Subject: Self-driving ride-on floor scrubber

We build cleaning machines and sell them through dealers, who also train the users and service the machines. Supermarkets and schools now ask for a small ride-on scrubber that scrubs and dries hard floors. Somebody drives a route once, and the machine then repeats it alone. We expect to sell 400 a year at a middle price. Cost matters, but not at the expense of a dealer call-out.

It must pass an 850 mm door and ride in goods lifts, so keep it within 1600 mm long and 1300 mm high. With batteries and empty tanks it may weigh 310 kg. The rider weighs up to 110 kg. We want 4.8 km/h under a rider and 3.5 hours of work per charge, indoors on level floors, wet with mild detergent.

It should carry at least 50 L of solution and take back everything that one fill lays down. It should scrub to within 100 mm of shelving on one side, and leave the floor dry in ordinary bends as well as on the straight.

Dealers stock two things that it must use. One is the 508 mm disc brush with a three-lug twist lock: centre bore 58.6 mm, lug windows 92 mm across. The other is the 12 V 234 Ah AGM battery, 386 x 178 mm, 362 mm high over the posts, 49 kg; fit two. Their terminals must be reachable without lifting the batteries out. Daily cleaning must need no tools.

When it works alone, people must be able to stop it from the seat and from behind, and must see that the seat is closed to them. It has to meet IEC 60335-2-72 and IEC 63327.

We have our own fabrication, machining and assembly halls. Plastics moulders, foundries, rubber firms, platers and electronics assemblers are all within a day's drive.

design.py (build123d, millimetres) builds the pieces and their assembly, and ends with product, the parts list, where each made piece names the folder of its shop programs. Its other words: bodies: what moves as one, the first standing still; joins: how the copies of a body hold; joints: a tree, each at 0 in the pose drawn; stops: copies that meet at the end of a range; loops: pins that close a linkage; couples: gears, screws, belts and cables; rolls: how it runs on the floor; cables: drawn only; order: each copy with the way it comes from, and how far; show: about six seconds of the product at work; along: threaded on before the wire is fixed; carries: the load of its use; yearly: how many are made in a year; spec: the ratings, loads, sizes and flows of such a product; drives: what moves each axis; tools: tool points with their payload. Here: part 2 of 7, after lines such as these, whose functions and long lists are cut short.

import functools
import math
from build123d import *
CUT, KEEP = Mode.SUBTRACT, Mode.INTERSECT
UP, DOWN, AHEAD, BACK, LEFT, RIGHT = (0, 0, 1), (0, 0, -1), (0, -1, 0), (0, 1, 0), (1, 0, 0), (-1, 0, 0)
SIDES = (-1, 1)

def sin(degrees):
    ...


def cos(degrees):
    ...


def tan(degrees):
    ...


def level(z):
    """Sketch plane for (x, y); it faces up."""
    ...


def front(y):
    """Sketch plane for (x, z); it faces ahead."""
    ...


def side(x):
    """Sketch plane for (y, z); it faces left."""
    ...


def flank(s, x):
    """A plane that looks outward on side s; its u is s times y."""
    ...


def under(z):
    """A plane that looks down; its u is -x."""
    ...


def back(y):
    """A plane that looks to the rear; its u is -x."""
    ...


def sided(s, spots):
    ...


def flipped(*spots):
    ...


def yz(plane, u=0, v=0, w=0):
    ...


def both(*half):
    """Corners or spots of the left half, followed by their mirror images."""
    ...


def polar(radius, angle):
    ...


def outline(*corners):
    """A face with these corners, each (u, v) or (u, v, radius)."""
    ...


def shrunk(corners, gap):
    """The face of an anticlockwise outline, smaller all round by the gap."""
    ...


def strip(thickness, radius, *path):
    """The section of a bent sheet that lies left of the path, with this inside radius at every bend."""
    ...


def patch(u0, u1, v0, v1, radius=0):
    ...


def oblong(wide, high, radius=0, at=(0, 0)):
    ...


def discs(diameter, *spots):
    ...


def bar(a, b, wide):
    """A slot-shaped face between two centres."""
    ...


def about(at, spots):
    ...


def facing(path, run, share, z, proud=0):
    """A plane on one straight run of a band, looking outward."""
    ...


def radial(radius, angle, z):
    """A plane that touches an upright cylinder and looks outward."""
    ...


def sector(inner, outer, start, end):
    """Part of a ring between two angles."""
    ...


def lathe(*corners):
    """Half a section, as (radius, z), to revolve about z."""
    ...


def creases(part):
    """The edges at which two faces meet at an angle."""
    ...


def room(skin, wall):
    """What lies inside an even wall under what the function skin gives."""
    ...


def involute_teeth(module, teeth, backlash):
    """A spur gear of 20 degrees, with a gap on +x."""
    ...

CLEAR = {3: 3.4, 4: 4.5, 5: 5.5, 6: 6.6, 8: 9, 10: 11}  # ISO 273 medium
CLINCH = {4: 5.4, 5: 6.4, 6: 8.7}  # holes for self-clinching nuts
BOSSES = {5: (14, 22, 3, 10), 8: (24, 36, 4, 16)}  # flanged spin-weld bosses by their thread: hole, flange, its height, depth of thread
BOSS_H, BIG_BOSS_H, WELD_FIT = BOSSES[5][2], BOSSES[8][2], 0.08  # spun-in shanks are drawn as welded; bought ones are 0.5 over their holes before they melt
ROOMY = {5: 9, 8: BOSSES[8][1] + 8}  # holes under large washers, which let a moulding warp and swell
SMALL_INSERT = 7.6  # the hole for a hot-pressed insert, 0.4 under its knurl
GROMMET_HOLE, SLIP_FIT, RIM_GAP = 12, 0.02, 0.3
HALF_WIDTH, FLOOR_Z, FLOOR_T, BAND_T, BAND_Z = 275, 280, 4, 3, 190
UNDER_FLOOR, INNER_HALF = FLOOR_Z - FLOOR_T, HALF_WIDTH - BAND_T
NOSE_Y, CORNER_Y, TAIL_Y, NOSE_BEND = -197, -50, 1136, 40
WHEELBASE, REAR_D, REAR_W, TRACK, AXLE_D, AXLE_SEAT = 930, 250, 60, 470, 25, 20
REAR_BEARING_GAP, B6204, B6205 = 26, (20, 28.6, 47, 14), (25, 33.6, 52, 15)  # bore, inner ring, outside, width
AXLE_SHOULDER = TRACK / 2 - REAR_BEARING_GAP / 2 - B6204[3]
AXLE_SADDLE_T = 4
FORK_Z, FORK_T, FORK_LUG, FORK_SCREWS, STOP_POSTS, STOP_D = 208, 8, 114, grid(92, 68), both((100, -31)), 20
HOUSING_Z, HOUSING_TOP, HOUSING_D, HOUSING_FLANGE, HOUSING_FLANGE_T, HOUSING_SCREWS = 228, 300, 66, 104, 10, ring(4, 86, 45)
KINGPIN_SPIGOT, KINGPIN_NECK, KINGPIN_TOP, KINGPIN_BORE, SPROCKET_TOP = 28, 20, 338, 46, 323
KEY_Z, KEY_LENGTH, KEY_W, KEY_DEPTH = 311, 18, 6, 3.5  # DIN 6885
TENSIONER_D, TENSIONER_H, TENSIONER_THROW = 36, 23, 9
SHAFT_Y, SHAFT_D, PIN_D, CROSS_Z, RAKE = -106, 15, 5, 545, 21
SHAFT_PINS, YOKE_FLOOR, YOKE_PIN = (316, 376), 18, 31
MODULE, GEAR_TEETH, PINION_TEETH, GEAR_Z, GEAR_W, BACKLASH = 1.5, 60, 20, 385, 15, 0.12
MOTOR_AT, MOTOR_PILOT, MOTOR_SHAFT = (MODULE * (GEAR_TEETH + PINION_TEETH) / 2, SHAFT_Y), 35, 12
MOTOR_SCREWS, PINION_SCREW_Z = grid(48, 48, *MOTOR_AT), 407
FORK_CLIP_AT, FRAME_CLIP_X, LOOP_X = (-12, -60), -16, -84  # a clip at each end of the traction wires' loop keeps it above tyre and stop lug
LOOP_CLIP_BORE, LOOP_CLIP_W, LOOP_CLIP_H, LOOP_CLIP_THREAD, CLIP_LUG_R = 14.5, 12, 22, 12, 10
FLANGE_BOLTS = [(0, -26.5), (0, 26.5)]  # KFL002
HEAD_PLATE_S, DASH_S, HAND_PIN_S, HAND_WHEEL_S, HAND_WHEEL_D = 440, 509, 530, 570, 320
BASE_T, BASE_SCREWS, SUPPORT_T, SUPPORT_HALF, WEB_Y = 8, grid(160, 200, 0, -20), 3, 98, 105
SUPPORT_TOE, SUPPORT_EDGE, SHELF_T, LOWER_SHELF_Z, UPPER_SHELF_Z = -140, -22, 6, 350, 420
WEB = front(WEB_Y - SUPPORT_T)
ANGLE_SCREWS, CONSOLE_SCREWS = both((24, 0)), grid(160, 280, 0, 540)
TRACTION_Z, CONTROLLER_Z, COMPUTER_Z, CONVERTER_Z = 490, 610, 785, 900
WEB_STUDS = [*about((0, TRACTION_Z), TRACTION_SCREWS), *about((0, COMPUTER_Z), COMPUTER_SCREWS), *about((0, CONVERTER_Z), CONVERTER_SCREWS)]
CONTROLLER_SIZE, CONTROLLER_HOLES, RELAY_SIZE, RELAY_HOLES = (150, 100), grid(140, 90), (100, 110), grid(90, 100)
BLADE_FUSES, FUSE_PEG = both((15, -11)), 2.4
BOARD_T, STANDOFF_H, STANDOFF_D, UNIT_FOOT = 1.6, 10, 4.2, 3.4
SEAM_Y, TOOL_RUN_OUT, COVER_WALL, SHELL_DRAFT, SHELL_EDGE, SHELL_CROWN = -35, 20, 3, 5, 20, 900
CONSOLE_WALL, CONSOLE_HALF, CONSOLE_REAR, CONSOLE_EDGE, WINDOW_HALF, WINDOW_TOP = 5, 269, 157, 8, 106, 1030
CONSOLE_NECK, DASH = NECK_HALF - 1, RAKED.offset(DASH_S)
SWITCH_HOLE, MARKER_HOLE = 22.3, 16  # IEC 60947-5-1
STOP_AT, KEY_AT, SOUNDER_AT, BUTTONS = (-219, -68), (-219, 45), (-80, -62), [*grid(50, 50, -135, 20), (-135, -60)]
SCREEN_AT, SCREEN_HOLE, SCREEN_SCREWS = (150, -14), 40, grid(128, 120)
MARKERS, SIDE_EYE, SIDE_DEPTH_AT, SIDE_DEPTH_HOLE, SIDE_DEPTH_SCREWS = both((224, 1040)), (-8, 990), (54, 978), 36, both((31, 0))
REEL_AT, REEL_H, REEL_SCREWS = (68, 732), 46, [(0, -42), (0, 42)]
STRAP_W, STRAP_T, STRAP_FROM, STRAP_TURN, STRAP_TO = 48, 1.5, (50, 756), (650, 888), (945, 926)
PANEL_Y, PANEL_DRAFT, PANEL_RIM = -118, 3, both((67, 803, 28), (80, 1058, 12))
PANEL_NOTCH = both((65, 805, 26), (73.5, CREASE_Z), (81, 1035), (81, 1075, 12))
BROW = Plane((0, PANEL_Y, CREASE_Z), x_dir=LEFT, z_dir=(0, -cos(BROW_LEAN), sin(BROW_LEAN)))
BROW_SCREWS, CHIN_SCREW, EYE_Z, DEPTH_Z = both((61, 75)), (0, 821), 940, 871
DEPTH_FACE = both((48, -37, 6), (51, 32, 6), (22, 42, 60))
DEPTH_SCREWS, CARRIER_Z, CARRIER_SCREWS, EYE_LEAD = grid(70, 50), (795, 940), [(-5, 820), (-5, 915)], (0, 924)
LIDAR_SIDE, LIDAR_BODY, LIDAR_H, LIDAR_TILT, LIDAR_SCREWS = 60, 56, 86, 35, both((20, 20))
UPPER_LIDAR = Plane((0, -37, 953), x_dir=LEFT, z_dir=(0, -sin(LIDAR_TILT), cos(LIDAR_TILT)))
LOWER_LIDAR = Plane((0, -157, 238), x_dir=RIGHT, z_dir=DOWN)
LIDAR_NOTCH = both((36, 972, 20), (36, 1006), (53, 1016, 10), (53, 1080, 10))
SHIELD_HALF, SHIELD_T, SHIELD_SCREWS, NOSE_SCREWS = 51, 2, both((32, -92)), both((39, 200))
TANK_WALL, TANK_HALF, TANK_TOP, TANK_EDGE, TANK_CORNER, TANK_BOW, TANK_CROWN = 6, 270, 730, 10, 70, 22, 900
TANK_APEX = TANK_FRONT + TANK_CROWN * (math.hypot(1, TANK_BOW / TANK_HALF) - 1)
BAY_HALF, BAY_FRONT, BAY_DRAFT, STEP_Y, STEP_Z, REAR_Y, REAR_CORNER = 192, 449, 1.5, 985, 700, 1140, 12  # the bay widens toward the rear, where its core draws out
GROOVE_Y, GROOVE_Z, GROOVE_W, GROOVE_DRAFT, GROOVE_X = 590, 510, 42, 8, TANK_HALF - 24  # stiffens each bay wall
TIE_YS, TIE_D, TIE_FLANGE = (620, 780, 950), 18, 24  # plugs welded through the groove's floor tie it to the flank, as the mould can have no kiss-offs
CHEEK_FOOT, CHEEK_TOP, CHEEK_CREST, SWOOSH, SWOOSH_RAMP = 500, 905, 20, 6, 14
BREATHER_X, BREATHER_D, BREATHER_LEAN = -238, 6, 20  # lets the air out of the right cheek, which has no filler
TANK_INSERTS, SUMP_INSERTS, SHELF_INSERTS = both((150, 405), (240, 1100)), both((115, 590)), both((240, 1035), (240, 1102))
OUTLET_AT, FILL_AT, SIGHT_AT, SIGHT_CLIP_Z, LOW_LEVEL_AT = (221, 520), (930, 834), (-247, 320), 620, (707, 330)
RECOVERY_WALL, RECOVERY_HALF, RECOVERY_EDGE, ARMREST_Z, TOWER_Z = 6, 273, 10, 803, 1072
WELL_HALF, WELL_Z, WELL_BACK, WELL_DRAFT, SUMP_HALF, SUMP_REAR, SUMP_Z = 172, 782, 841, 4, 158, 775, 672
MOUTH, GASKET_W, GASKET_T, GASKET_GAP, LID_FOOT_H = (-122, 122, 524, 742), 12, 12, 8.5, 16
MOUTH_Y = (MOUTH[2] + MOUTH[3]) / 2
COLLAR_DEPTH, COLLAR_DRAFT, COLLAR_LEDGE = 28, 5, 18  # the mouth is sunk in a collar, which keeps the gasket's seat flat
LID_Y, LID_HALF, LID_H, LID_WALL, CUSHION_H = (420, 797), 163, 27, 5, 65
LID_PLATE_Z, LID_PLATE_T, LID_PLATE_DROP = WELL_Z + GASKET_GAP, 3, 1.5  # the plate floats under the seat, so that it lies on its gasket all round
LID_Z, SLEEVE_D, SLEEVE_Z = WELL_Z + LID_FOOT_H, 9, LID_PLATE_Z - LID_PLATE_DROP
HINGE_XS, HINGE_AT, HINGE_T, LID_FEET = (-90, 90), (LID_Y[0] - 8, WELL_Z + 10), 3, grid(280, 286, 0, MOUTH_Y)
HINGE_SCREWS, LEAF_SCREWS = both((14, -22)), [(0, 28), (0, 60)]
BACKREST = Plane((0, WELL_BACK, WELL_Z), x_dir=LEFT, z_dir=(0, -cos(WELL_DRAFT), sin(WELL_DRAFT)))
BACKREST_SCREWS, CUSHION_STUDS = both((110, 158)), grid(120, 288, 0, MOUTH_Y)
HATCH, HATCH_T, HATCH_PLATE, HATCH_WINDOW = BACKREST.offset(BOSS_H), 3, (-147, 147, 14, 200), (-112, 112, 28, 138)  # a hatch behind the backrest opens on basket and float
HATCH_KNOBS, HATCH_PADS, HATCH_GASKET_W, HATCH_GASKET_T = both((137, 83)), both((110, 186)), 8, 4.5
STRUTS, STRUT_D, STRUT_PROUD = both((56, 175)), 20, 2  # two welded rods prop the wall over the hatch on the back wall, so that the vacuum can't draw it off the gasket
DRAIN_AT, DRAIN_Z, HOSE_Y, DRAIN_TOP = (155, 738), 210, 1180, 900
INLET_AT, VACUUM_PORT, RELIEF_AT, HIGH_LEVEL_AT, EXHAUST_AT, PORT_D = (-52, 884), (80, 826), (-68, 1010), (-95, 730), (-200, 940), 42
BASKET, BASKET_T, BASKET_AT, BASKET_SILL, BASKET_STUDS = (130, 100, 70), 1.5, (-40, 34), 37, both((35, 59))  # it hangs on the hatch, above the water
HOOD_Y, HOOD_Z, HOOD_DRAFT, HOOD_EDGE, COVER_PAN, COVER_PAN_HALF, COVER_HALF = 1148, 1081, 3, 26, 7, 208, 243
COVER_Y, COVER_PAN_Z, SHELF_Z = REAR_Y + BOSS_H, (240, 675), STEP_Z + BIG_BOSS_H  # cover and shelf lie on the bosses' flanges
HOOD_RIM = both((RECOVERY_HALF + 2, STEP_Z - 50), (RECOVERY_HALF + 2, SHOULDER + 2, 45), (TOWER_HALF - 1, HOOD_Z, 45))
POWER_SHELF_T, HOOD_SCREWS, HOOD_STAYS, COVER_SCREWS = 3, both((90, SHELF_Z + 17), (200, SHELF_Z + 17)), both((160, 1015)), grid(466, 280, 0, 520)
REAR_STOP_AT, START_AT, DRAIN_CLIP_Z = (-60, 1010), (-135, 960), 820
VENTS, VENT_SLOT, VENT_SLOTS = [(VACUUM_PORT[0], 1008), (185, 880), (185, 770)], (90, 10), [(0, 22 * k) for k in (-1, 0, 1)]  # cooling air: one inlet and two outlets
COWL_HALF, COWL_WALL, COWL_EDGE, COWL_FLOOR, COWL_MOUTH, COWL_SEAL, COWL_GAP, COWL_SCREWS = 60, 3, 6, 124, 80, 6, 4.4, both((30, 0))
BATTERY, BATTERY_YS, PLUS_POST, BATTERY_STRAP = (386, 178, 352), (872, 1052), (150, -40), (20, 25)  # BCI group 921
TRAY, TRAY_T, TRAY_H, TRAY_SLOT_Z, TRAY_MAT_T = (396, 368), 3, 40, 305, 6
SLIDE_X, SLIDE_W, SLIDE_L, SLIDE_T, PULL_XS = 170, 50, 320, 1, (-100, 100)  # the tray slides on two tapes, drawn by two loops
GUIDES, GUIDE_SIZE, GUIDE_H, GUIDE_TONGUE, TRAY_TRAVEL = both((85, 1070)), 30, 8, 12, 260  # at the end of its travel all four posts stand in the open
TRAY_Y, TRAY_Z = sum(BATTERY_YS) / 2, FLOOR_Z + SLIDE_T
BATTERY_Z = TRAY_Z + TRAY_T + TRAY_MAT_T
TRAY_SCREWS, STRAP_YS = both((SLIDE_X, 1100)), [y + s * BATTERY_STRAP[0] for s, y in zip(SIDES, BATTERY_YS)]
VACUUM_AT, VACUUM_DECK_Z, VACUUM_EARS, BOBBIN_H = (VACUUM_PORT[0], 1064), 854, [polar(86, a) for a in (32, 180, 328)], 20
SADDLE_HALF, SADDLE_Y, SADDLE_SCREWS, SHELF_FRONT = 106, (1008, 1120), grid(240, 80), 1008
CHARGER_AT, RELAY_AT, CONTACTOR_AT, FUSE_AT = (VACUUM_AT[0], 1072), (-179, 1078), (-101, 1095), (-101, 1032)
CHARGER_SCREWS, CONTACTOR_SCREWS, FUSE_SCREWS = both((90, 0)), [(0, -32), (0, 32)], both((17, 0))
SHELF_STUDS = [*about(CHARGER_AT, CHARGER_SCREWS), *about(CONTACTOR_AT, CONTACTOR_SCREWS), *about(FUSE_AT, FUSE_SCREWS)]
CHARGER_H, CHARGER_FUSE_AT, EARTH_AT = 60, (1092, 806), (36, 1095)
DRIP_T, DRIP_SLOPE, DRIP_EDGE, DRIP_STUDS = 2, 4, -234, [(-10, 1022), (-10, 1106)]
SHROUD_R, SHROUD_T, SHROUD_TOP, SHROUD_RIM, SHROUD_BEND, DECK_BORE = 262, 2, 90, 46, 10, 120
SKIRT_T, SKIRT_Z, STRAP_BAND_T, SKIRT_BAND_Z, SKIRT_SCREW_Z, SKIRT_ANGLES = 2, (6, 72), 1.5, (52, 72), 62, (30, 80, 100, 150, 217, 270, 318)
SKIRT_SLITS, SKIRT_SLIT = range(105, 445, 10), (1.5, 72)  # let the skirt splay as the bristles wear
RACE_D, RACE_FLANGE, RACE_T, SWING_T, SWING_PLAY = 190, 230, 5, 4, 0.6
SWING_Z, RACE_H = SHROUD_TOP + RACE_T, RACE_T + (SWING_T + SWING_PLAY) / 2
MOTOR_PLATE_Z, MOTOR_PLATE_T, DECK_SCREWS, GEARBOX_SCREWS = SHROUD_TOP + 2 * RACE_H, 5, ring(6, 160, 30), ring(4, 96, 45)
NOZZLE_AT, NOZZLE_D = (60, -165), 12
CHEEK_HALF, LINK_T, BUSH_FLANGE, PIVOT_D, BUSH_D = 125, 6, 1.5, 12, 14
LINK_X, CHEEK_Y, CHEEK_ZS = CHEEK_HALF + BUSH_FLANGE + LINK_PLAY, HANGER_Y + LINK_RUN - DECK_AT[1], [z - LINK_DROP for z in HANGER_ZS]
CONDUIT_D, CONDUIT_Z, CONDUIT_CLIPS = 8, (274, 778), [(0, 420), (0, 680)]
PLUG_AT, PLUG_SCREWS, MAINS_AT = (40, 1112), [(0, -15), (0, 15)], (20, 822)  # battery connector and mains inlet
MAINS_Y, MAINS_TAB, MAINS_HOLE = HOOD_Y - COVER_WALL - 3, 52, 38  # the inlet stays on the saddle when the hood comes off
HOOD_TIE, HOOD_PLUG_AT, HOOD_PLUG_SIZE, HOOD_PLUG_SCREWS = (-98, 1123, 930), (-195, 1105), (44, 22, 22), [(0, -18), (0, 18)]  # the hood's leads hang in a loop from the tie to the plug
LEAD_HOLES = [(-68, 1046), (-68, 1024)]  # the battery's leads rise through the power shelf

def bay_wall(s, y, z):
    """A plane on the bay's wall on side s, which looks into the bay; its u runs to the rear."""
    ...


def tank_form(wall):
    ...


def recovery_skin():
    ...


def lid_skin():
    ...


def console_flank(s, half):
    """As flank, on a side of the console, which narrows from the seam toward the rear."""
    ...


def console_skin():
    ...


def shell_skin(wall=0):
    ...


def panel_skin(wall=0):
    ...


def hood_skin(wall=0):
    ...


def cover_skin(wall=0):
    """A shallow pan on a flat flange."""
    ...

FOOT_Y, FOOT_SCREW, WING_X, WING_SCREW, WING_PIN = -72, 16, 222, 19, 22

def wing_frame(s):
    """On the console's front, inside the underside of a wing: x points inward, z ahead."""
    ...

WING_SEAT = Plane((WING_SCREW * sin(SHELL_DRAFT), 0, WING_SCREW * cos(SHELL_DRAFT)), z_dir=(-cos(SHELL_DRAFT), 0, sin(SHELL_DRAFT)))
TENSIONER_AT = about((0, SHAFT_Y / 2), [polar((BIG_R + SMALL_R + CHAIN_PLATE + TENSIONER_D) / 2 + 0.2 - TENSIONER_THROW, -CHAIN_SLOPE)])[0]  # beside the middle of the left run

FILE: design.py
def make_lidar_bracket():
    y, top = NOSE_Y + BAND_T, LOWER_LIDAR.origin.Z + BAND_T
    with BuildPart() as bracket:
        extrude(Plane.YZ * strip(BAND_T, BAND_T, (y + 66, top), (y, top), (y, BAND_Z + 1)), amount=48, both=True)
        extrude(front(y) * discs(CLINCH[5], *NOSE_SCREWS), amount=-BAND_T, mode=CUT)
        extrude(LOWER_LIDAR * discs(CLEAR[4], *LIDAR_SCREWS), amount=-BAND_T, mode=CUT)
    return bracket.part


# ---------------------------------------------------------------- rear axle and steering

AXLE_TAP, OUTER_SPACER = 28, INNER_HALF - AXLE_SADDLE_T - (TRACK + REAR_BEARING_GAP) / 2 - B6204[3]  # the end screws clamp spacers and inner rings


def make_rear_axle():
    r, seat = AXLE_D / 2, AXLE_SEAT / 2
    with BuildPart() as axle:
        revolve(lathe((0, 0), (r, 0), (r, AXLE_SHOULDER), (seat, AXLE_SHOULDER), (seat, INNER_HALF - 1), (seat - 1, INNER_HALF), (5, INNER_HALF), (5, INNER_HALF - AXLE_TAP), (0, INNER_HALF - AXLE_TAP)), Axis.Z)
        mirror(about=Plane.XY)
    return axle.part


def sleeve(outside, bore, length):
    with BuildPart() as part:
        extrude(discs(outside) - discs(bore), amount=length)
    return part.part


def make_bearing_spacer():
    return sleeve(27, AXLE_SEAT + 0.3, REAR_BEARING_GAP)


def make_axle_spacer():
    return sleeve(27, AXLE_SEAT + 0.1, OUTER_SPACER)


def make_kingpin_housing():
    r, seat, wide, flange = HOUSING_D / 2, (B6205[2] - 0.02) / 2, B6205[3], UNDER_FLOOR - HOUSING_FLANGE_T
    with BuildPart() as housing:
        revolve(lathe((seat + 0.5, HOUSING_Z), (r, HOUSING_Z), (r, flange), (HOUSING_FLANGE / 2, flange), (HOUSING_FLANGE / 2, UNDER_FLOOR), (r, UNDER_FLOOR), (r, HOUSING_TOP - 1), (r - 1, HOUSING_TOP),
                      (seat + 0.5, HOUSING_TOP), (seat, HOUSING_TOP - 0.5), (seat, HOUSING_TOP - wide), (KINGPIN_BORE / 2, HOUSING_TOP - wide), (KINGPIN_BORE / 2, HOUSING_Z + wide), (seat, HOUSING_Z + wide), (seat, HOUSING_Z + 0.5)), Axis.Z)
        extrude(level(flange) * discs(8, *HOUSING_SCREWS), amount=HOUSING_FLANGE_T, mode=CUT)
    return housing.part


KINGPIN_SHOULDER, THREAD_END, MAGNET, MAGNET_TOP, MAGNET_GAP = HOUSING_TOP + 0.1, KINGPIN_TOP - 3, (10, 3), KINGPIN_TOP + 9, 2


def make_kingpin():
    seat, neck, collar = B6205[0] / 2, KINGPIN_NECK / 2, FORK_Z + FORK_T
    with BuildPart() as pin:
        revolve(lathe((0, FORK_Z + 1), (KINGPIN_SPIGOT / 2, FORK_Z + 1), (KINGPIN_SPIGOT / 2, collar), (16.5, collar), (16.5, HOUSING_Z), (seat, HOUSING_Z), (seat, KINGPIN_SHOULDER - 1), (seat - 0.5, KINGPIN_SHOULDER),
                      (neck, KINGPIN_SHOULDER), (neck, THREAD_END - 1), (neck - 1, THREAD_END), (8, THREAD_END), (8, KINGPIN_TOP), (0, KINGPIN_TOP)), Axis.Z)
        extrude(level(KINGPIN_TOP) * discs(MAGNET[0] + 0.1), amount=-MAGNET[1], mode=CUT)
        extrude(side(neck - KEY_DEPTH) * oblong(KEY_W, KEY_LENGTH, KEY_W / 2, (0, KEY_Z)), amount=KEY_W, mode=CUT)  # DIN 6885 keyway
    return pin.part


def make_magnet_holder():
    """Keeps the magnet's field clear of the kingpin's steel."""
    r, high = MAGNET[0] / 2, MAGNET[1]
    with BuildPart() as holder:
        revolve(lathe((0, KINGPIN_TOP - high + 0.2), (r, KINGPIN_TOP - high + 0.2), (r, KINGPIN_TOP), (8, KINGPIN_TOP), (8, MAGNET_TOP), (0, MAGNET_TOP)), Axis.Z)
        extrude(level(MAGNET_TOP) * discs(MAGNET[0] + 0.1), amount=-high, mode=CUT)
    return holder.part


def make_fork_plate():
    with BuildPart() as plate:
        extrude(level(FORK_Z) * outline(*both((58, -47, 12), (58, 47, 12), (12, 47, 10), (12, FORK_LUG, 6))), amount=FORK_T)
        extrude(level(FORK_Z) * bar((FORK_CLIP_AT[0], 0), FORK_CLIP_AT, 2 * CLIP_LUG_R), amount=FORK_T)
        extrude(level(FORK_Z) * discs(KINGPIN_SPIGOT + 0.3), amount=FORK_T, mode=CUT)
        extrude(level(FORK_Z) * (discs(CLEAR[8], *FORK_SCREWS) + discs(CLEAR[6], FORK_CLIP_AT)), amount=FORK_T, mode=CUT)
    return plate.part


def make_column_base():
    half = SUPPORT_HALF + 6
    with BuildPart() as base:
        extrude(level(FLOOR_Z) * outline(*both((half, WEB_Y - 0.5, 4), (half, SUPPORT_TOE - 2, 4), (60, SUPPORT_TOE - 2, 4), (60, 95, 12))), amount=BASE_T)
        extrude(level(FLOOR_Z) * bar(TENSIONER_AT, (80, TENSIONER_AT[1]), 26), amount=BASE_T)
        extrude(level(FLOOR_Z) * (discs(8, *BASE_SCREWS) + discs(CLEAR[8], TENSIONER_AT) + discs(164)), amount=BASE_T, mode=CUT)
    return base.part


TOMMY_D = 6


def make_chain_tensioner():
    """An eccentric: a bar in its plain hole turns it against the chain, and its screw clamps it."""
    with BuildPart() as eccentric:
        extrude(discs(TENSIONER_D) - discs(8, (-TENSIONER_THROW, 0)) - discs(TOMMY_D, (TENSIONER_THROW, 0)), amount=TENSIONER_H)
    return eccentric.part


def under_head_plate(y):
    return y, CROSS_Z + (HEAD_PLATE_S - SHELF_T - (y - SHAFT_Y) * sin(RAKE)) / cos(RAKE)


def make_column_support():
    foot, web_top = FLOOR_Z + BASE_T, 925
    with BuildPart() as support:
        extrude(level(foot) * strip(SUPPORT_T, SUPPORT_T, (SUPPORT_HALF, SUPPORT_EDGE), (SUPPORT_HALF, WEB_Y), (-SUPPORT_HALF, WEB_Y), (-SUPPORT_HALF, SUPPORT_EDGE)), amount=720)
        extrude(Plane.YZ * outline((SUPPORT_EDGE, foot), (WEB_Y, foot), (WEB_Y, web_top), (94, web_top), under_head_plate(94), under_head_plate(8), (SUPPORT_EDGE, 945)),
                amount=SUPPORT_HALF, both=True, mode=KEEP)
        for holes in (discs(CLINCH[6], *CONSOLE_SCREWS), discs(STANDOFF_D, *about((0, CONTROLLER_Z), CONTROLLER_HOLES)),
                      discs(4, *WEB_STUDS)):
            extrude(WEB * holes, amount=-SUPPORT_T, mode=CUT)
        extrude(Plane.YZ * discs(CLEAR[5], *CARRIER_SCREWS), amount=SUPPORT_HALF, both=True, mode=CUT)
    return support.part


def make_column_gusset():
    foot = FLOOR_Z + BASE_T
    with BuildPart() as gusset:
        extrude(Plane.YZ * outline((SUPPORT_TOE, foot), (SUPPORT_EDGE, foot), (SUPPORT_EDGE, 530), (SUPPORT_TOE, 432, 10)), amount=SUPPORT_T / 2, both=True)
    return gusset.part


def shelf_face():
    half, rear = SUPPORT_HALF - SUPPORT_T, WEB_Y - SUPPORT_T
    return outline(*both((half, SUPPORT_TOE - 6, 6), (half, rear - 5), (half - 5, rear))) - oblong(170, 48, 12, (0, 68)) - discs(SHAFT_D + 5, (0, SHAFT_Y)) - discs(6, *about((0, SHAFT_Y), FLANGE_BOLTS))


def make_lower_shelf():
    with BuildPart() as shelf:
        extrude(level(LOWER_SHELF_Z) * shelf_face(), amount=SHELF_T)
        extrude(level(LOWER_SHELF_Z) * (discs(24.3) + discs(4, *ANGLE_SCREWS)), amount=SHELF_T, mode=CUT)
    return shelf.part


def make_upper_shelf():
    with BuildPart() as shelf:
        extrude(level(UPPER_SHELF_Z) * shelf_face(), amount=SHELF_T)
        extrude(level(UPPER_SHELF_Z) * (oblong(84, 52, 12) + discs(MOTOR_PILOT + 0.2, MOTOR_AT) + discs(5, *MOTOR_SCREWS)), amount=SHELF_T, mode=CUT)
    return shelf.part


def make_head_plate():
    with BuildPart() as plate:
        extrude(oblong(2 * SUPPORT_HALF + 6, 88, 5), amount=-SHELF_T)
        extrude(discs(SHAFT_D + 5) + discs(6, *FLANGE_BOLTS), amount=-SHELF_T, mode=CUT)
    return plate.part


def pinned_shaft(start, end, pins):
    r = (SHAFT_D - SLIP_FIT) / 2
    with BuildPart() as shaft:
        revolve(lathe((0, start), (r - 1, start), (r, start + 1), (r, end - 1), (r - 1, end), (0, end)), Axis.Z)
        extrude(Plane.XZ * discs(PIN_D, *((0, z) for z in pins)), amount=SHAFT_D, both=True, mode=CUT)
    return shaft.part


LOWER_PINS, UPPER_PINS = (*SHAFT_PINS, CROSS_Z - YOKE_PIN), (YOKE_PIN, HAND_PIN_S)


def make_steering_shaft():
    return pinned_shaft(HOUSING_TOP, CROSS_Z - YOKE_FLOOR, LOWER_PINS)


def make_hand_wheel_shaft():
    return pinned_shaft(YOKE_FLOOR, HAND_PIN_S + 16, UPPER_PINS)


GEAR_HUB, PINION_HUB, GEAR_BORE, PINION_BORE = (32, 368), (24, 413), SHAFT_D, MOTOR_SHAFT


def make_steering_gear():
    with BuildPart() as gear:
        extrude(level(GEAR_Z) * involute_teeth(MODULE, GEAR_TEETH, BACKLASH), amount=GEAR_W)
        extrude(level(GEAR_Z) * discs(GEAR_HUB[0]), amount=GEAR_HUB[1] - GEAR_Z)
        extrude(level(GEAR_HUB[1]) * discs(GEAR_BORE), amount=40, mode=CUT)
        extrude(Plane.XZ * discs(PIN_D, (0, SHAFT_PINS[1])), amount=GEAR_HUB[0], both=True, mode=CUT)
    return gear.part


def make_steering_pinion():
    with BuildPart() as gear:
        extrude(level(GEAR_Z - 1) * involute_teeth(MODULE, PINION_TEETH, BACKLASH), amount=GEAR_W + 2)
        extrude(level(GEAR_Z) * discs(PINION_HUB[0]), amount=PINION_HUB[1] - GEAR_Z)
        extrude(level(GEAR_Z - 1) * discs(PINION_BORE), amount=40, mode=CUT)
        extrude(Plane.YZ * discs(5, (0, PINION_SCREW_Z)), amount=PINION_HUB[0], mode=CUT)
    return gear.part


# ---------------------------------------------------------------- column

def console_windows():
    """What is routed from the front, and how deep."""
    return {"front opening": (patch(-WINDOW_HALF, WINDOW_HALF, FLOOR_Z - 20, WINDOW_TOP, 12), CONSOLE_EDGE + 2),
            "relief at the foot": (patch(-WINDOW_HALF - 22, WINDOW_HALF + 22, FLOOR_Z - 26, FLOOR_Z + 32, 12), 28),
            "slot for the column support": (patch(-WINDOW_HALF - 2, WINDOW_HALF + 2, FLOOR_Z - 22, FLOOR_Z + CONSOLE_EDGE + 2, 11), WEB_Y - SEAM_Y)}


def make_console():
    with BuildPart() as console:
        add(console_skin())
        add(room(console_skin, CONSOLE_WALL), mode=CUT)
        for window, depth in console_windows().values():
            extrude(front(SEAM_Y) * window, amount=-depth, mode=CUT)
        for plane, diameter, spots in CONSOLE_HOLES:
            extrude(plane * discs(diameter, *spots), amount=-CONSOLE_WALL, mode=CUT)
    return console.part


CONSOLE_HOLES = [(DASH, 26, [(0, 0)]), (DASH, SCREEN_HOLE, [SCREEN_AT]), (DASH, SWITCH_HOLE, [STOP_AT, KEY_AT, SOUNDER_AT, *BUTTONS]), (DASH, SMALL_INSERT, [*about(SCREEN_AT, SCREEN_SCREWS), *SHIELD_SCREWS]),
                 (front(SEAM_Y), MARKER_HOLE, MARKERS), (back(WEB_Y + CONSOLE_WALL), CLEAR[6], CONSOLE_SCREWS),
                 *((wing_frame(s), SMALL_INSERT, [(WING_PIN, 0)]) for s in SIDES),
                 *((console_flank(s, CONSOLE_HALF), SWITCH_HOLE, sided(s, [SIDE_EYE])) for s in SIDES),
                 *((console_flank(s, CONSOLE_HALF), SIDE_DEPTH_HOLE, sided(s, [SIDE_DEPTH_AT])) for s in SIDES),
                 *((console_flank(s, CONSOLE_HALF), SMALL_INSERT, sided(s, about(SIDE_DEPTH_AT, SIDE_DEPTH_SCREWS))) for s in SIDES),
                 *((console_flank(s, CONSOLE_NECK), SMALL_INSERT, sided(s, about(REEL_AT, REEL_SCREWS))) for s in SIDES)]
SHELL_HOLES = [(Plane(wing_frame(s).location * WING_SEAT.location).offset(COVER_WALL), CLEAR[5], [(0, 0)]) for s in SIDES]


def make_column_shell():
    with BuildPart() as shell:
        add(shell_skin())
        add(shell_skin(COVER_WALL), mode=CUT)
        extrude(front(SEAM_Y - RIM_GAP) * patch(-300, 300, FLOOR_Z + RIM_GAP, 1100), amount=200, mode=KEEP)
        extrude(front(SEAM_Y) * outline(*PANEL_NOTCH), amount=200, mode=CUT)
        for plane, diameter, spots in SHELL_HOLES:
            extrude(plane * discs(diameter, *spots), amount=-COVER_WALL, mode=CUT)
    return shell.part


PANEL_HOLES = [(front(PANEL_Y), SWITCH_HOLE, [(0, EYE_Z)]), (front(PANEL_Y), CLEAR[4], [CHIN_SCREW]), (BROW, CLEAR[4], BROW_SCREWS)]


def depth_window():
    return shrunk(DEPTH_FACE, -0.7).translate((0, DEPTH_Z))


def make_sensor_panel():
    with BuildPart() as panel:
        add(panel_skin())
        add(panel_skin(COVER_WALL), mode=CUT)
        split(bisect_by=front(SEAM_Y - RIM_GAP), keep=Keep.TOP)
        extrude(front(SEAM_Y) * outline(*LIDAR_NOTCH), amount=100, mode=CUT)
        extrude(front(PANEL_Y) * depth_window(), amount=-COVER_WALL, mode=CUT)
        for plane, diameter, spots in PANEL_HOLES:
            extrude(plane * discs(diameter, *spots), amount=-COVER_WALL, mode=CUT)
    return panel.part


def make_sensor_carrier():
    half, (low, high) = SUPPORT_HALF - SUPPORT_T, CARRIER_Z
    knee = yz(UPPER_LIDAR, v=(SEAM_Y - UPPER_LIDAR.origin.Y) / cos(LIDAR_TILT))
    with BuildPart() as carrier:
        extrude(level(low) * strip(SUPPORT_T, SUPPORT_T, (-half, 8), (-half, SEAM_Y), (half, SEAM_Y), (half, 8)), amount=high - low)
        extrude(Plane.YZ * strip(SUPPORT_T, SUPPORT_T, yz(UPPER_LIDAR, v=30), knee, (SEAM_Y, high)), amount=LIDAR_SIDE / 2, both=True)
        for holes in (discs(CLEAR[4], *about((0, DEPTH_Z), DEPTH_SCREWS)), discs(CLINCH[4], CHIN_SCREW), discs(26, (0, DEPTH_Z)), discs(GROMMET_HOLE, EYE_LEAD)):
            extrude(front(SEAM_Y) * holes, amount=-SUPPORT_T, mode=CUT)
        extrude(Plane.YZ * discs(CLINCH[5], *CARRIER_SCREWS), amount=half, both=True, mode=CUT)
        extrude(UPPER_LIDAR * discs(CLEAR[4], *LIDAR_SCREWS), amount=-SUPPORT_T, mode=CUT)
    return carrier.part


def make_panel_bracket():
    screw = BROW_SCREWS[0][1]
    with BuildPart() as bracket:
        extrude(Plane.YZ * strip(SHIELD_T, SHIELD_T, yz(BROW, v=screw + 8, w=-COVER_WALL), yz(BROW, v=45, w=-COVER_WALL), (SEAM_Y - SHIELD_T, 952), (SEAM_Y - SHIELD_T, 912)), amount=7, both=True)
        extrude(BROW * discs(CLINCH[4], (0, screw)), amount=-COVER_WALL - SHIELD_T, mode=CUT)
    return bracket.part


def make_lidar_shield():
    roof = UPPER_LIDAR.offset(LIDAR_H + 2)
    ridge = (DASH.origin - roof.origin).dot(DASH.z_dir) / roof.y_dir.dot(DASH.z_dir)
    with BuildPart() as shield:
        extrude(Plane.YZ * strip(SHIELD_T, SHIELD_T, yz(roof, v=-38), yz(roof, v=ridge), yz(DASH, v=SHIELD_SCREWS[0][1] + 12)), amount=SHIELD_HALF, both=True)
        extrude(roof * outline(*both((SHIELD_HALF, -38, 46), (SHIELD_HALF, 150))), amount=100, both=True, mode=KEEP)
        extrude(DASH * discs(CLEAR[5], *SHIELD_SCREWS), amount=SHIELD_T, mode=CUT)
    return shield.part


def make_wing_bracket():
    with BuildPart() as bracket:
        extrude(Plane.XZ * strip(SUPPORT_T, SUPPORT_T, polar(28, 90 - SHELL_DRAFT), (0, 0), (WING_PIN + 9, 0)), amount=12, both=True)
        extrude(discs(CLEAR[5], (WING_PIN, 0)), amount=SUPPORT_T, mode=CUT)
        extrude(WING_SEAT * discs(CLINCH[5]), amount=-SUPPORT_T, mode=CUT)
    return bracket.part


def make_foot_bracket():
    with BuildPart() as bracket:
        extrude(Plane.XZ * strip(SUPPORT_T, SUPPORT_T, (0, 40), (0, 0), (FOOT_SCREW + 9, 0)), amount=20, both=True)
        extrude(discs(CLINCH[5], (FOOT_SCREW, 0)), amount=SUPPORT_T, mode=CUT)
    return bracket.part


def board(size, holes):
    with BuildPart() as laminate:
        extrude(oblong(*size, 3), amount=BOARD_T)
        extrude(discs(3.2, *holes), amount=BOARD_T, mode=CUT)
    return laminate.part


def make_controller_board():
    return board(CONTROLLER_SIZE, CONTROLLER_HOLES)


def make_relay_board():
    with BuildPart() as laminate:
        add(board(RELAY_SIZE, RELAY_HOLES))
        extrude(discs(FUSE_PEG, *BLADE_FUSES), amount=BOARD_T, mode=CUT)
    return laminate.part


# ---------------------------------------------------------------- tanks and rear body

FILL_D, OUTLET_D, SIGHT_D, DRAIN_D, LEVEL_D, LEVEL_HOLE, SEAL_HOLE, FOOT_HOLE = 50, 20, 12, 38, 16, 22, 50, 6
CATCH_SCREW, SIGHT_CLIP_AT = (STRAP_TO[0] + 14, STRAP_TO[1] - 2), (SIGHT_AT[0], SIGHT_CLIP_Z)
SMALL_BOSS, BIG_BOSS = BOSSES[5][0], BOSSES[8][0]
CREST_Z = CHEEK_TOP - CHEEK_CREST / math.tan(math.atan2(STEP_Y - CHEEK_FOOT, CHEEK_TOP - TANK_TOP) / 2)
BREATHER = Plane((BREATHER_X, STEP_Y - CHEEK_CREST, CREST_Z), x_dir=LEFT, z_dir=(0, sin(BREATHER_LEAN), cos(BREATHER_LEAN))).offset(CHEEK_CREST)
TANK_HOLES = [(under(FLOOR_Z), BIG_BOSS, flipped(*TANK_INSERTS)), (under(FLOOR_Z), OUTLET_D, flipped(OUTLET_AT)), (level(STEP_Z), BIG_BOSS, SHELF_INSERTS),
              (back(REAR_Y), SMALL_BOSS, [*COVER_SCREWS, *flipped(SIGHT_CLIP_AT)]), (back(REAR_Y), SIGHT_D, flipped(SIGHT_AT)), (front(TANK_APEX), SMALL_BOSS, CONDUIT_CLIPS), (BREATHER, BREATHER_D, [(0, 0)]),
              (flank(1, TANK_HALF), FILL_D, [FILL_AT]), (bay_wall(-1, *LOW_LEVEL_AT), LEVEL_HOLE, [(0, 0)]), *((flank(s, -GROOVE_X), TIE_D, [(s * y, GROOVE_Z) for y in TIE_YS]) for s in SIDES)]
RECOVERY_HOLES = [(under(FLOOR_Z), BIG_BOSS, flipped(*SUMP_INSERTS)), (under(FLOOR_Z), DRAIN_D, flipped(DRAIN_AT)),
                  (back(STEP_Y), SEAL_HOLE, flipped(INLET_AT, VACUUM_PORT, RELIEF_AT)), (back(STEP_Y), LEVEL_HOLE, flipped(HIGH_LEVEL_AT)), (back(STEP_Y), SMALL_BOSS, HOOD_STAYS),
                  (level(WELL_Z), SMALL_BOSS, [at for x in HINGE_XS for at in about((x, HINGE_AT[0]), HINGE_SCREWS)]), (BACKREST, SMALL_BOSS, HATCH_KNOBS), (BACKREST, STRUT_D, STRUTS),
                  *((flank(s, RECOVERY_HALF), SMALL_BOSS, sided(s, [CATCH_SCREW])) for s in SIDES)]
LID_HOLES = [(under(LID_Z), SMALL_BOSS, [at for x in HINGE_XS for at in about((-x, HINGE_AT[0]), LEAF_SCREWS)]),
             (level(LID_Z + LID_H), CLEAR[6], CUSHION_STUDS), (under(LID_Z), SLEEVE_D + 0.5, CUSHION_STUDS), (under(LID_Z), FOOT_HOLE, LID_FEET)]


def make_solution_tank():
    with BuildPart() as tank:
        add(tank_form(0))
        add(tank_form(TANK_WALL), mode=CUT)
        for plane, diameter, spots in TANK_HOLES:
            extrude(plane * discs(diameter, *spots), amount=-TANK_WALL - 1, mode=CUT)
    return tank.part


def tank_mouth():
    return patch(*(edge - s * COLLAR_LEDGE for edge, s in zip(MOUTH, SIDES * 2)), 15)


def hatch_window(gap=0):
    return patch(*(edge + s * gap for edge, s in zip(HATCH_WINDOW, SIDES * 2)), 12 + gap)

def make_recovery_tank():
    with BuildPart() as tank:
        add(recovery_skin())
        add(room(recovery_skin, RECOVERY_WALL), mode=CUT)
        extrude(level(WELL_Z - COLLAR_DEPTH) * tank_mouth(), amount=-RECOVERY_WALL, mode=CUT)
        extrude(BACKREST * hatch_window(), amount=-RECOVERY_WALL, mode=CUT)
        for plane, diameter, spots in RECOVERY_HOLES:
            extrude(plane * discs(diameter, *spots), amount=-RECOVERY_WALL, mode=CUT)
    return tank.part


def make_seat_lid():
    with BuildPart() as lid:
        add(lid_skin())
        add(room(lid_skin, LID_WALL), mode=CUT)
        for plane, diameter, spots in LID_HOLES:
            extrude(plane * discs(diameter, *spots), amount=-LID_WALL, mode=CUT)
    return lid.part


def gasket_seat(gap):
    """The outline so far outside the mouth's rounded edge."""
    return patch(*(edge + s * (RECOVERY_EDGE + gap) for edge, s in zip(MOUTH, SIDES * 2)), 38 + gap)


def make_lid_gasket():
    with BuildPart() as gasket:
        extrude(level(LID_PLATE_Z) * (gasket_seat(GASKET_W) - gasket_seat(0)), amount=-GASKET_T)
    return gasket.part


def make_lid_plate():
    with BuildPart() as plate:
        extrude(level(LID_PLATE_Z) * gasket_seat(GASKET_W), amount=LID_PLATE_T)
        for x, y in CUSHION_STUDS:
            extrude(level(LID_PLATE_Z) * bar((x, y), (x, MOUTH_Y), 24), amount=LID_PLATE_T)
        extrude(level(LID_PLATE_Z) * discs(SLEEVE_D + 0.6, *CUSHION_STUDS), amount=LID_PLATE_T, mode=CUT)
    return plate.part


def make_hatch_plate():
    with BuildPart() as plate:
        extrude(patch(*HATCH_PLATE, 20), amount=HATCH_T)
        extrude(discs(ROOMY[5], *HATCH_KNOBS) + discs(CLINCH[5], *BACKREST_SCREWS) + discs(4, *about(BASKET_AT, BASKET_STUDS)), amount=HATCH_T, mode=CUT)
    return plate.part


def make_hatch_gasket():
    with BuildPart() as gasket:
        extrude(hatch_window(2 + HATCH_GASKET_W) - hatch_window(2), amount=-HATCH_GASKET_T)
    return gasket.part


def make_strainer_basket():
    (wide, deep, high), t, corner = BASKET, BASKET_T, 2 * BASKET_T + 0.5
    with BuildPart() as basket:
        extrude(level(-deep / 2) * strip(t, t, (-wide / 2, high), (-wide / 2, 0), (wide / 2, 0), (wide / 2, high)), amount=deep / 2 - corner, both=True)
        extrude(Plane.YZ * strip(t, t, (high, 0), (0, 0), (0, -deep), (high, -deep)), amount=wide / 2 - corner, both=True)
        extrude(Plane.XZ * Sketch([oblong(3, deep - 24, 1.5, (8 * k, -deep / 2)) for k in range(-6, 7)]), amount=-t, mode=CUT)
        extrude(discs(CLEAR[4], *BASKET_STUDS), amount=-t, mode=CUT)
        extrude(level(-deep) * oblong(PORT_D + 14, high, 6, (INLET_AT[0] - BASKET_AT[0], BASKET_SILL + high / 2)), amount=t, mode=CUT)  # passes the inlet elbow
    return basket.part


def tie_plug(length):
    """Spun in until its end is welded to the flank, and its flange to the groove's floor."""
    r, rim = (TIE_D + WELD_FIT) / 2, TIE_FLANGE / 2
    return turned((0, -length), (r - 1, -length), (r, 1 - length), (r, 0), (rim, 0), (rim, 2 * BOSS_H), (0, 2 * BOSS_H))


def make_tank_plug():
    return tie_plug(TANK_HALF - TANK_WALL - GROOVE_X)


def make_long_tank_plug():  # behind the raised field
    return tie_plug(TANK_HALF + SWOOSH - TANK_WALL - GROOVE_X)


def make_tank_strut():
    """Pushed in until its mitred end lies on the back wall, welded round its outer end, and dressed."""
    length = (STEP_Y - RECOVERY_WALL - yz(BACKREST, *STRUTS[0])[0]) / cos(WELL_DRAFT)
    with BuildPart() as strut:
        extrude(level(STRUT_PROUD) * discs(STRUT_D), amount=-length - STRUT_D)
        split(bisect_by=Plane((0, 0, -length), z_dir=(0, -sin(WELL_DRAFT), cos(WELL_DRAFT))))
    return strut.part


def make_lead_conduit():  # shields the seat switch's lead from the rider's heels
    return sleeve(CONDUIT_D, CONDUIT_D - 2, CONDUIT_Z[1] - CONDUIT_Z[0])


def hood_seat(a, b, share, y):
    """A plane on the hood's drafted wall between two corners of its rim."""
    plane = facing([a, b], 0, share, 0)
    out, run = Vector(plane.z_dir.X, 0, plane.z_dir.Y), y - STEP_Y + TOOL_RUN_OUT
    spot = Vector(plane.origin.X, y, plane.origin.Y) - out * (run * tan(HOOD_DRAFT))
    return Plane(spot, z_dir=out * cos(HOOD_DRAFT) + Vector(BACK) * sin(HOOD_DRAFT))


BEACON_SEAT, BEACON_HOLE = hood_seat(*HOOD_RIM[2:4], 0.5, 1058), 30.5
REAR_MARKERS = [hood_seat(*HOOD_RIM[1:3], 0.2, 1050), hood_seat(*HOOD_RIM[3:5], 0.8, 1050)]
HOOD_HOLES = [(back(HOOD_Y), CLEAR[5], HOOD_SCREWS), (back(HOOD_Y), SWITCH_HOLE, flipped(REAR_STOP_AT, START_AT)), (back(HOOD_Y), MAINS_HOLE, flipped(MAINS_AT)), (back(HOOD_Y), PORT_D + 8, flipped(INLET_AT, EXHAUST_AT)),
              (back(HOOD_Y), ROOMY[5], HOOD_STAYS), (back(HOOD_Y), CLEAR[5], flipped((DRAIN_AT[0], DRAIN_CLIP_Z))), (BEACON_SEAT, BEACON_HOLE, [(0, 0)]), *((seat, MARKER_HOLE, [(0, 0)]) for seat in REAR_MARKERS)]


def hood_vents():
    return Sketch([oblong(*VENT_SLOT, VENT_SLOT[1] / 2, at) for vent in VENTS for at in flipped(*about(vent, VENT_SLOTS))])


def make_rear_hood():
    with BuildPart() as hood:
        add(hood_skin())
        add(hood_skin(COVER_WALL), mode=CUT)
        extrude(front(STEP_Y) * patch(-300, 300, STEP_Z, 1200), amount=-200, mode=KEEP)
        extrude(back(HOOD_Y) * hood_vents(), amount=-COVER_WALL, mode=CUT)
        for plane, diameter, spots in HOOD_HOLES:
            extrude(plane * discs(diameter, *spots), amount=-COVER_WALL, mode=CUT)
    return hood.part


COVER_HOLES = [(back(COVER_Y + COVER_WALL), ROOMY[5], COVER_SCREWS)]
COVER_FACE = back(COVER_Y + COVER_WALL + 0.04)  # the flange of the formed sheet comes out a little thick


def cover_openings():
    sight_elbow, sight_clip = (oblong(30, 30, 10, at) for at in flipped(SIGHT_AT, SIGHT_CLIP_AT))
    return {"hand opening at the battery connector": oblong(124, 110, 15, (-PLUG_AT[0], STEP_Z)), "notch for the sight elbow": sight_elbow, "notch for the sight clip": sight_clip}


def make_battery_cover():
    with BuildPart() as cover:
        add(cover_skin())
        add(cover_skin(COVER_WALL), mode=CUT)
        extrude(front(COVER_Y) * patch(-COVER_HALF, COVER_HALF, FLOOR_Z + 3, STEP_Z - 3), amount=-30, mode=KEEP)
        for opening in cover_openings().values():
            extrude(back(COVER_Y) * opening, amount=30, mode=CUT)
        for plane, diameter, spots in COVER_HOLES:
            extrude(plane * discs(diameter, *spots), amount=-COVER_WALL, mode=CUT)
    return cover.part


def guide_ways(wide):
    """What the guides sweep in the tray as it is drawn out."""
    return Sketch([oblong(wide, TRAY_TRAVEL + GUIDE_SIZE + 2, 1, (x, y - TRAY_TRAVEL / 2)) for x, y in GUIDES])


def make_battery_tray():
    top, (wide, long) = TRAY_Z + TRAY_H, TRAY
    slots = lambda places: Sketch([oblong(BATTERY_STRAP[1] + 7, 6, 3, (at, TRAY_SLOT_Z - 3)) for at in places])
    with BuildPart() as tray:
        extrude(front(TRAY_Y) * strip(TRAY_T, TRAY_T, (-wide / 2, top), (-wide / 2, TRAY_Z), (wide / 2, TRAY_Z), (wide / 2, top)), amount=long / 2 - 10, both=True)
        extrude(Pos(0, TRAY_Y) * (Plane.YZ * strip(TRAY_T, TRAY_T, (-long / 2, top), (-long / 2, TRAY_Z), (long / 2, TRAY_Z), (long / 2, top))), amount=wide / 2 - 10, both=True)
        extrude(Plane.YZ * slots(STRAP_YS), amount=wide, both=True, mode=CUT)
        extrude(back(TRAY_Y) * slots(PULL_XS), amount=long, mode=CUT)
        extrude(level(TRAY_Z) * (discs(CLINCH[6], *TRAY_SCREWS) + guide_ways(GUIDE_TONGUE + 1)), amount=TRAY_T, mode=CUT)
    return tray.part


GUIDE_NECK = SLIDE_T + TRAY_T + 0.5


def make_tray_guide():  # leads the tray, stops it, and holds it down when it overhangs
    with BuildPart() as guide:
        extrude(Plane.XZ * outline(*both((GUIDE_TONGUE / 2, 0), (GUIDE_TONGUE / 2, GUIDE_NECK), (GUIDE_SIZE / 2, GUIDE_NECK), (GUIDE_SIZE / 2, GUIDE_H))), amount=GUIDE_SIZE / 2, both=True)
        extrude(discs(8), amount=GUIDE_H, mode=CUT)
    return guide.part


def make_battery_mat():
    with BuildPart() as mat:
        extrude(level(BATTERY_Z) * oblong(TRAY[0] - 14, TRAY[1] - 14, 6, (0, TRAY_Y)), amount=-TRAY_MAT_T)
        extrude(level(BATTERY_Z) * (discs(16, *TRAY_SCREWS) + guide_ways(GUIDE_SIZE + 4)), amount=-TRAY_MAT_T, mode=CUT)
    return mat.part


SHELF_TOP = SHELF_Z + POWER_SHELF_T


def make_power_shelf():
    rear, flange = HOOD_Y - COVER_WALL, 232
    with BuildPart() as shelf:
        extrude(Plane.YZ * strip(POWER_SHELF_T, POWER_SHELF_T, (SHELF_FRONT, SHELF_Z), (rear, SHELF_Z), (rear, SHELF_Z + 26)), amount=flange, both=True)
        extrude(level(SHELF_Z) * patch(-256, 256, SHELF_FRONT, rear - 14, 10), amount=POWER_SHELF_T)
        for holes in (discs(CLEAR[8] + 6, *SHELF_INSERTS), discs(6, *about(VACUUM_AT, SADDLE_SCREWS)), discs(STANDOFF_D, *about(RELAY_AT, RELAY_HOLES)),
                      discs(4, *SHELF_STUDS, *about(PLUG_AT, PLUG_SCREWS)), discs(GROMMET_HOLE, *LEAD_HOLES)):
            extrude(level(SHELF_Z) * holes, amount=POWER_SHELF_T, mode=CUT)
        extrude(front(rear) * discs(CLINCH[5], *HOOD_SCREWS), amount=POWER_SHELF_T, mode=CUT)
    return shelf.part


def make_vacuum_saddle():
    x, t, foot = VACUUM_AT[0], POWER_SHELF_T, SADDLE_HALF + 30
    with BuildPart() as saddle:
        extrude(front(SADDLE_Y[1]) * strip(t, t, (x - foot, SHELF_TOP), (x - SADDLE_HALF + t, SHELF_TOP), (x - SADDLE_HALF + t, VACUUM_DECK_Z - t), (x + SADDLE_HALF - t, VACUUM_DECK_Z - t),
                                           (x + SADDLE_HALF - t, SHELF_TOP), (x + foot, SHELF_TOP)), amount=SADDLE_Y[1] - SADDLE_Y[0])
        extrude(side(MAINS_AT[0]) * strip(t, t, (SADDLE_Y[1], VACUUM_DECK_Z - t), (MAINS_Y - t, VACUUM_DECK_Z - t), (MAINS_Y - t, MAINS_AT[1] - MAINS_TAB / 2)), amount=MAINS_TAB / 2, both=True)
        extrude(front(MAINS_Y) * discs(SWITCH_HOLE, MAINS_AT), amount=t, mode=CUT)
        extrude(level(SHELF_TOP) * discs(CLEAR[6], *about(VACUUM_AT, SADDLE_SCREWS)), amount=t, mode=CUT)
        extrude(level(VACUUM_DECK_Z) * (discs(60, VACUUM_AT) + discs(CLEAR[6], *about(VACUUM_AT, VACUUM_EARS)) + discs(5, EARTH_AT) + discs(4, *DRIP_STUDS)), amount=-t, mode=CUT)
        extrude(side(x - SADDLE_HALF) * discs(CLEAR[4], *about(CHARGER_FUSE_AT, FUSE_SCREWS)), amount=t, mode=CUT)
    return saddle.part


DRIP_KNEE = VACUUM_AT[0] - SADDLE_HALF - 14
HOOD_PLUG = Plane((*HOOD_PLUG_AT, VACUUM_DECK_Z - (DRIP_KNEE - HOOD_PLUG_AT[0]) * tan(DRIP_SLOPE)), x_dir=(cos(DRIP_SLOPE), 0, sin(DRIP_SLOPE)), z_dir=(-sin(DRIP_SLOPE), 0, cos(DRIP_SLOPE))).offset(DRIP_T)


def make_drip_cover():  # a roof between the wet air's pipes and the electrics
    with BuildPart() as cover:
        extrude(front(SHELF_FRONT) * strip(DRIP_T, DRIP_T, (DRIP_EDGE, VACUUM_DECK_Z - (DRIP_KNEE - DRIP_EDGE) * tan(DRIP_SLOPE)), (DRIP_KNEE, VACUUM_DECK_Z), (DRIP_KNEE + 42, VACUUM_DECK_Z)), amount=-128)
        extrude(level(VACUUM_DECK_Z) * (discs(CLEAR[4], *DRIP_STUDS) + bar(about(VACUUM_AT, VACUUM_EARS)[1], VACUUM_AT, 28)), amount=DRIP_T, mode=CUT)
        extrude(HOOD_PLUG * discs(4, *HOOD_PLUG_SCREWS), amount=-DRIP_T, mode=CUT)
    return cover.part


FAN_Z, VACUUM_R, VACUUM_H = VACUUM_DECK_Z + BOBBIN_H, 45, 186
COWL_FACE = Plane((0, HOOD_Y - COVER_WALL - COWL_GAP - VACUUM_AT[1], VENTS[0][1] - FAN_Z), x_dir=RIGHT, z_dir=BACK)
COWL_NECK, COWL_HOLES = 2 * VACUUM_R + 2, [(level(VACUUM_H + COWL_WALL), CLEAR[4], COWL_SCREWS)]


def cowl_mouth(rim=COWL_EDGE + COWL_SEAL):
    return oblong(2 * (COWL_HALF - rim), COWL_MOUTH - 2 * rim, 20 - rim)


@functools.cache
def cowl_skin():
    (_, rear, middle), roof, knee = COWL_FACE.origin, VACUUM_H + COWL_WALL, VACUUM_R + 8
    low, high = middle - COWL_MOUTH / 2, middle + COWL_MOUTH / 2
    profile = [(-2 * COWL_HALF, COWL_FLOOR), *((y, z, COWL_EDGE + 1) for y, z in ((knee, COWL_FLOOR), (knee + 8, low), (rear, low), (rear, high), (knee, roof))), (-2 * COWL_HALF, roof)]
    with BuildPart() as skin:
        extrude(Plane.YZ * outline(*profile), amount=COWL_HALF, both=True)
        extrude(outline(*both((COWL_HALF, -COWL_HALF, COWL_HALF - 5), (COWL_HALF, 2 * rear))), amount=roof, mode=KEEP)
        fillet(creases(skin.part), COWL_EDGE)
    return skin.part


def make_cooling_cowl():  # the vacuum motor draws its cooling air through it from outside, and never from under the hood
    with BuildPart() as cowl:
        add(cowl_skin())
        add(room(cowl_skin, COWL_WALL), mode=CUT)
        extrude(COWL_FACE * cowl_mouth(), amount=-COWL_WALL, mode=CUT)
        extrude(under(COWL_FLOOR) * discs(COWL_NECK), amount=-COWL_WALL, mode=CUT)
        for plane, diameter, spots in COWL_HOLES:
            extrude(plane * discs(diameter, *spots), amount=-COWL_WALL, mode=CUT)
    return cowl.part


# ---------------------------------------------------------------- brush deck, about the brush axis

def make_deck_shroud():
    with BuildPart() as shroud:
        revolve(Plane.XZ * strip(SHROUD_T, SHROUD_BEND, (SHROUD_R, SHROUD_RIM), (SHROUD_R, SHROUD_TOP), (DECK_BORE / 2, SHROUD_TOP)), Axis.Z)
        extrude(level(SHROUD_TOP) * (discs(CLEAR[6], *DECK_SCREWS) + discs(NOZZLE_D, NOZZLE_AT)), amount=-SHROUD_T, mode=CUT)
        for angle in SKIRT_ANGLES:
            extrude(radial(SHROUD_R, angle, SKIRT_SCREW_Z) * discs(CLEAR[5]), amount=-2 * SHROUD_T, mode=CUT)
    return shroud.part


def curved(inner, thickness, span, heights, angles, z, hole, notches=(), notch=None):
    """A rolled strip with a row of radial holes, and notches along its lower edge."""
    with BuildPart() as band:
        extrude(level(heights[0]) * sector(inner, inner + thickness, *span), amount=heights[1] - heights[0])
        for angle in angles:
            extrude(radial(inner, angle, z) * discs(hole), amount=thickness + 1, both=True, mode=CUT)
        for angle in notches:
            extrude(radial(inner, angle, heights[0]) * oblong(*notch), amount=thickness + 1, both=True, mode=CUT)
    return band.part


SKIRT_SPAN, BAND_HOLE = (91, 449), 6
SKIRT = (SHROUD_R, SKIRT_T, SKIRT_SPAN, SKIRT_Z, SKIRT_ANGLES, SKIRT_SCREW_Z, BAND_HOLE, SKIRT_SLITS, SKIRT_SLIT)
SKIRT_BAND = (SHROUD_R + SKIRT_T, STRAP_BAND_T, SKIRT_SPAN, SKIRT_BAND_Z, SKIRT_ANGLES, SKIRT_SCREW_Z, BAND_HOLE)


def make_deck_skirt():
    return curved(*SKIRT)


def make_skirt_band():
    return curved(*SKIRT_BAND)


def make_swing_race():
    with BuildPart() as race:
        revolve(lathe((DECK_BORE / 2, 0), (RACE_FLANGE / 2, 0), (RACE_FLANGE / 2, RACE_T), (RACE_D / 2, RACE_T), (RACE_D / 2, RACE_H), (DECK_BORE / 2, RACE_H)), Axis.Z)
        extrude(discs(CLEAR[6], *DECK_SCREWS), amount=RACE_H, mode=CUT)
    return race.part


def cheeks(half, thickness, z, y, wide, pivots, hole):
    """A channel that stands on z, whose two legs carry a pair of pivots each."""
    top = pivots[1] + wide / 2
    with BuildPart() as channel:
        extrude(front(y) * strip(thickness, thickness, (-half, top), (-half, z), (half, z), (half, top)), amount=wide / 2, both=True)
        extrude(Plane.YZ * outline((y - wide / 2, z), (y + wide / 2, z), (y + wide / 2, top, wide / 2), (y - wide / 2, top, wide / 2)), amount=half, both=True, mode=KEEP)
        extrude(Plane.YZ * discs(hole, *((y, pivot) for pivot in pivots)), amount=half, both=True, mode=CUT)
    return channel.part


def make_motor_plate():
    with BuildPart() as plate:
        add(cheeks(CHEEK_HALF, MOTOR_PLATE_T, MOTOR_PLATE_Z, CHEEK_Y, 44, CHEEK_ZS, 10))
        extrude(level(MOTOR_PLATE_Z) * discs(212), amount=MOTOR_PLATE_T)
        extrude(level(MOTOR_PLATE_Z) * (discs(50.2) + discs(CLEAR[8], *GEARBOX_SCREWS) + discs(CLEAR[6], *DECK_SCREWS)), amount=MOTOR_PLATE_T, mode=CUT)
    return plate.part
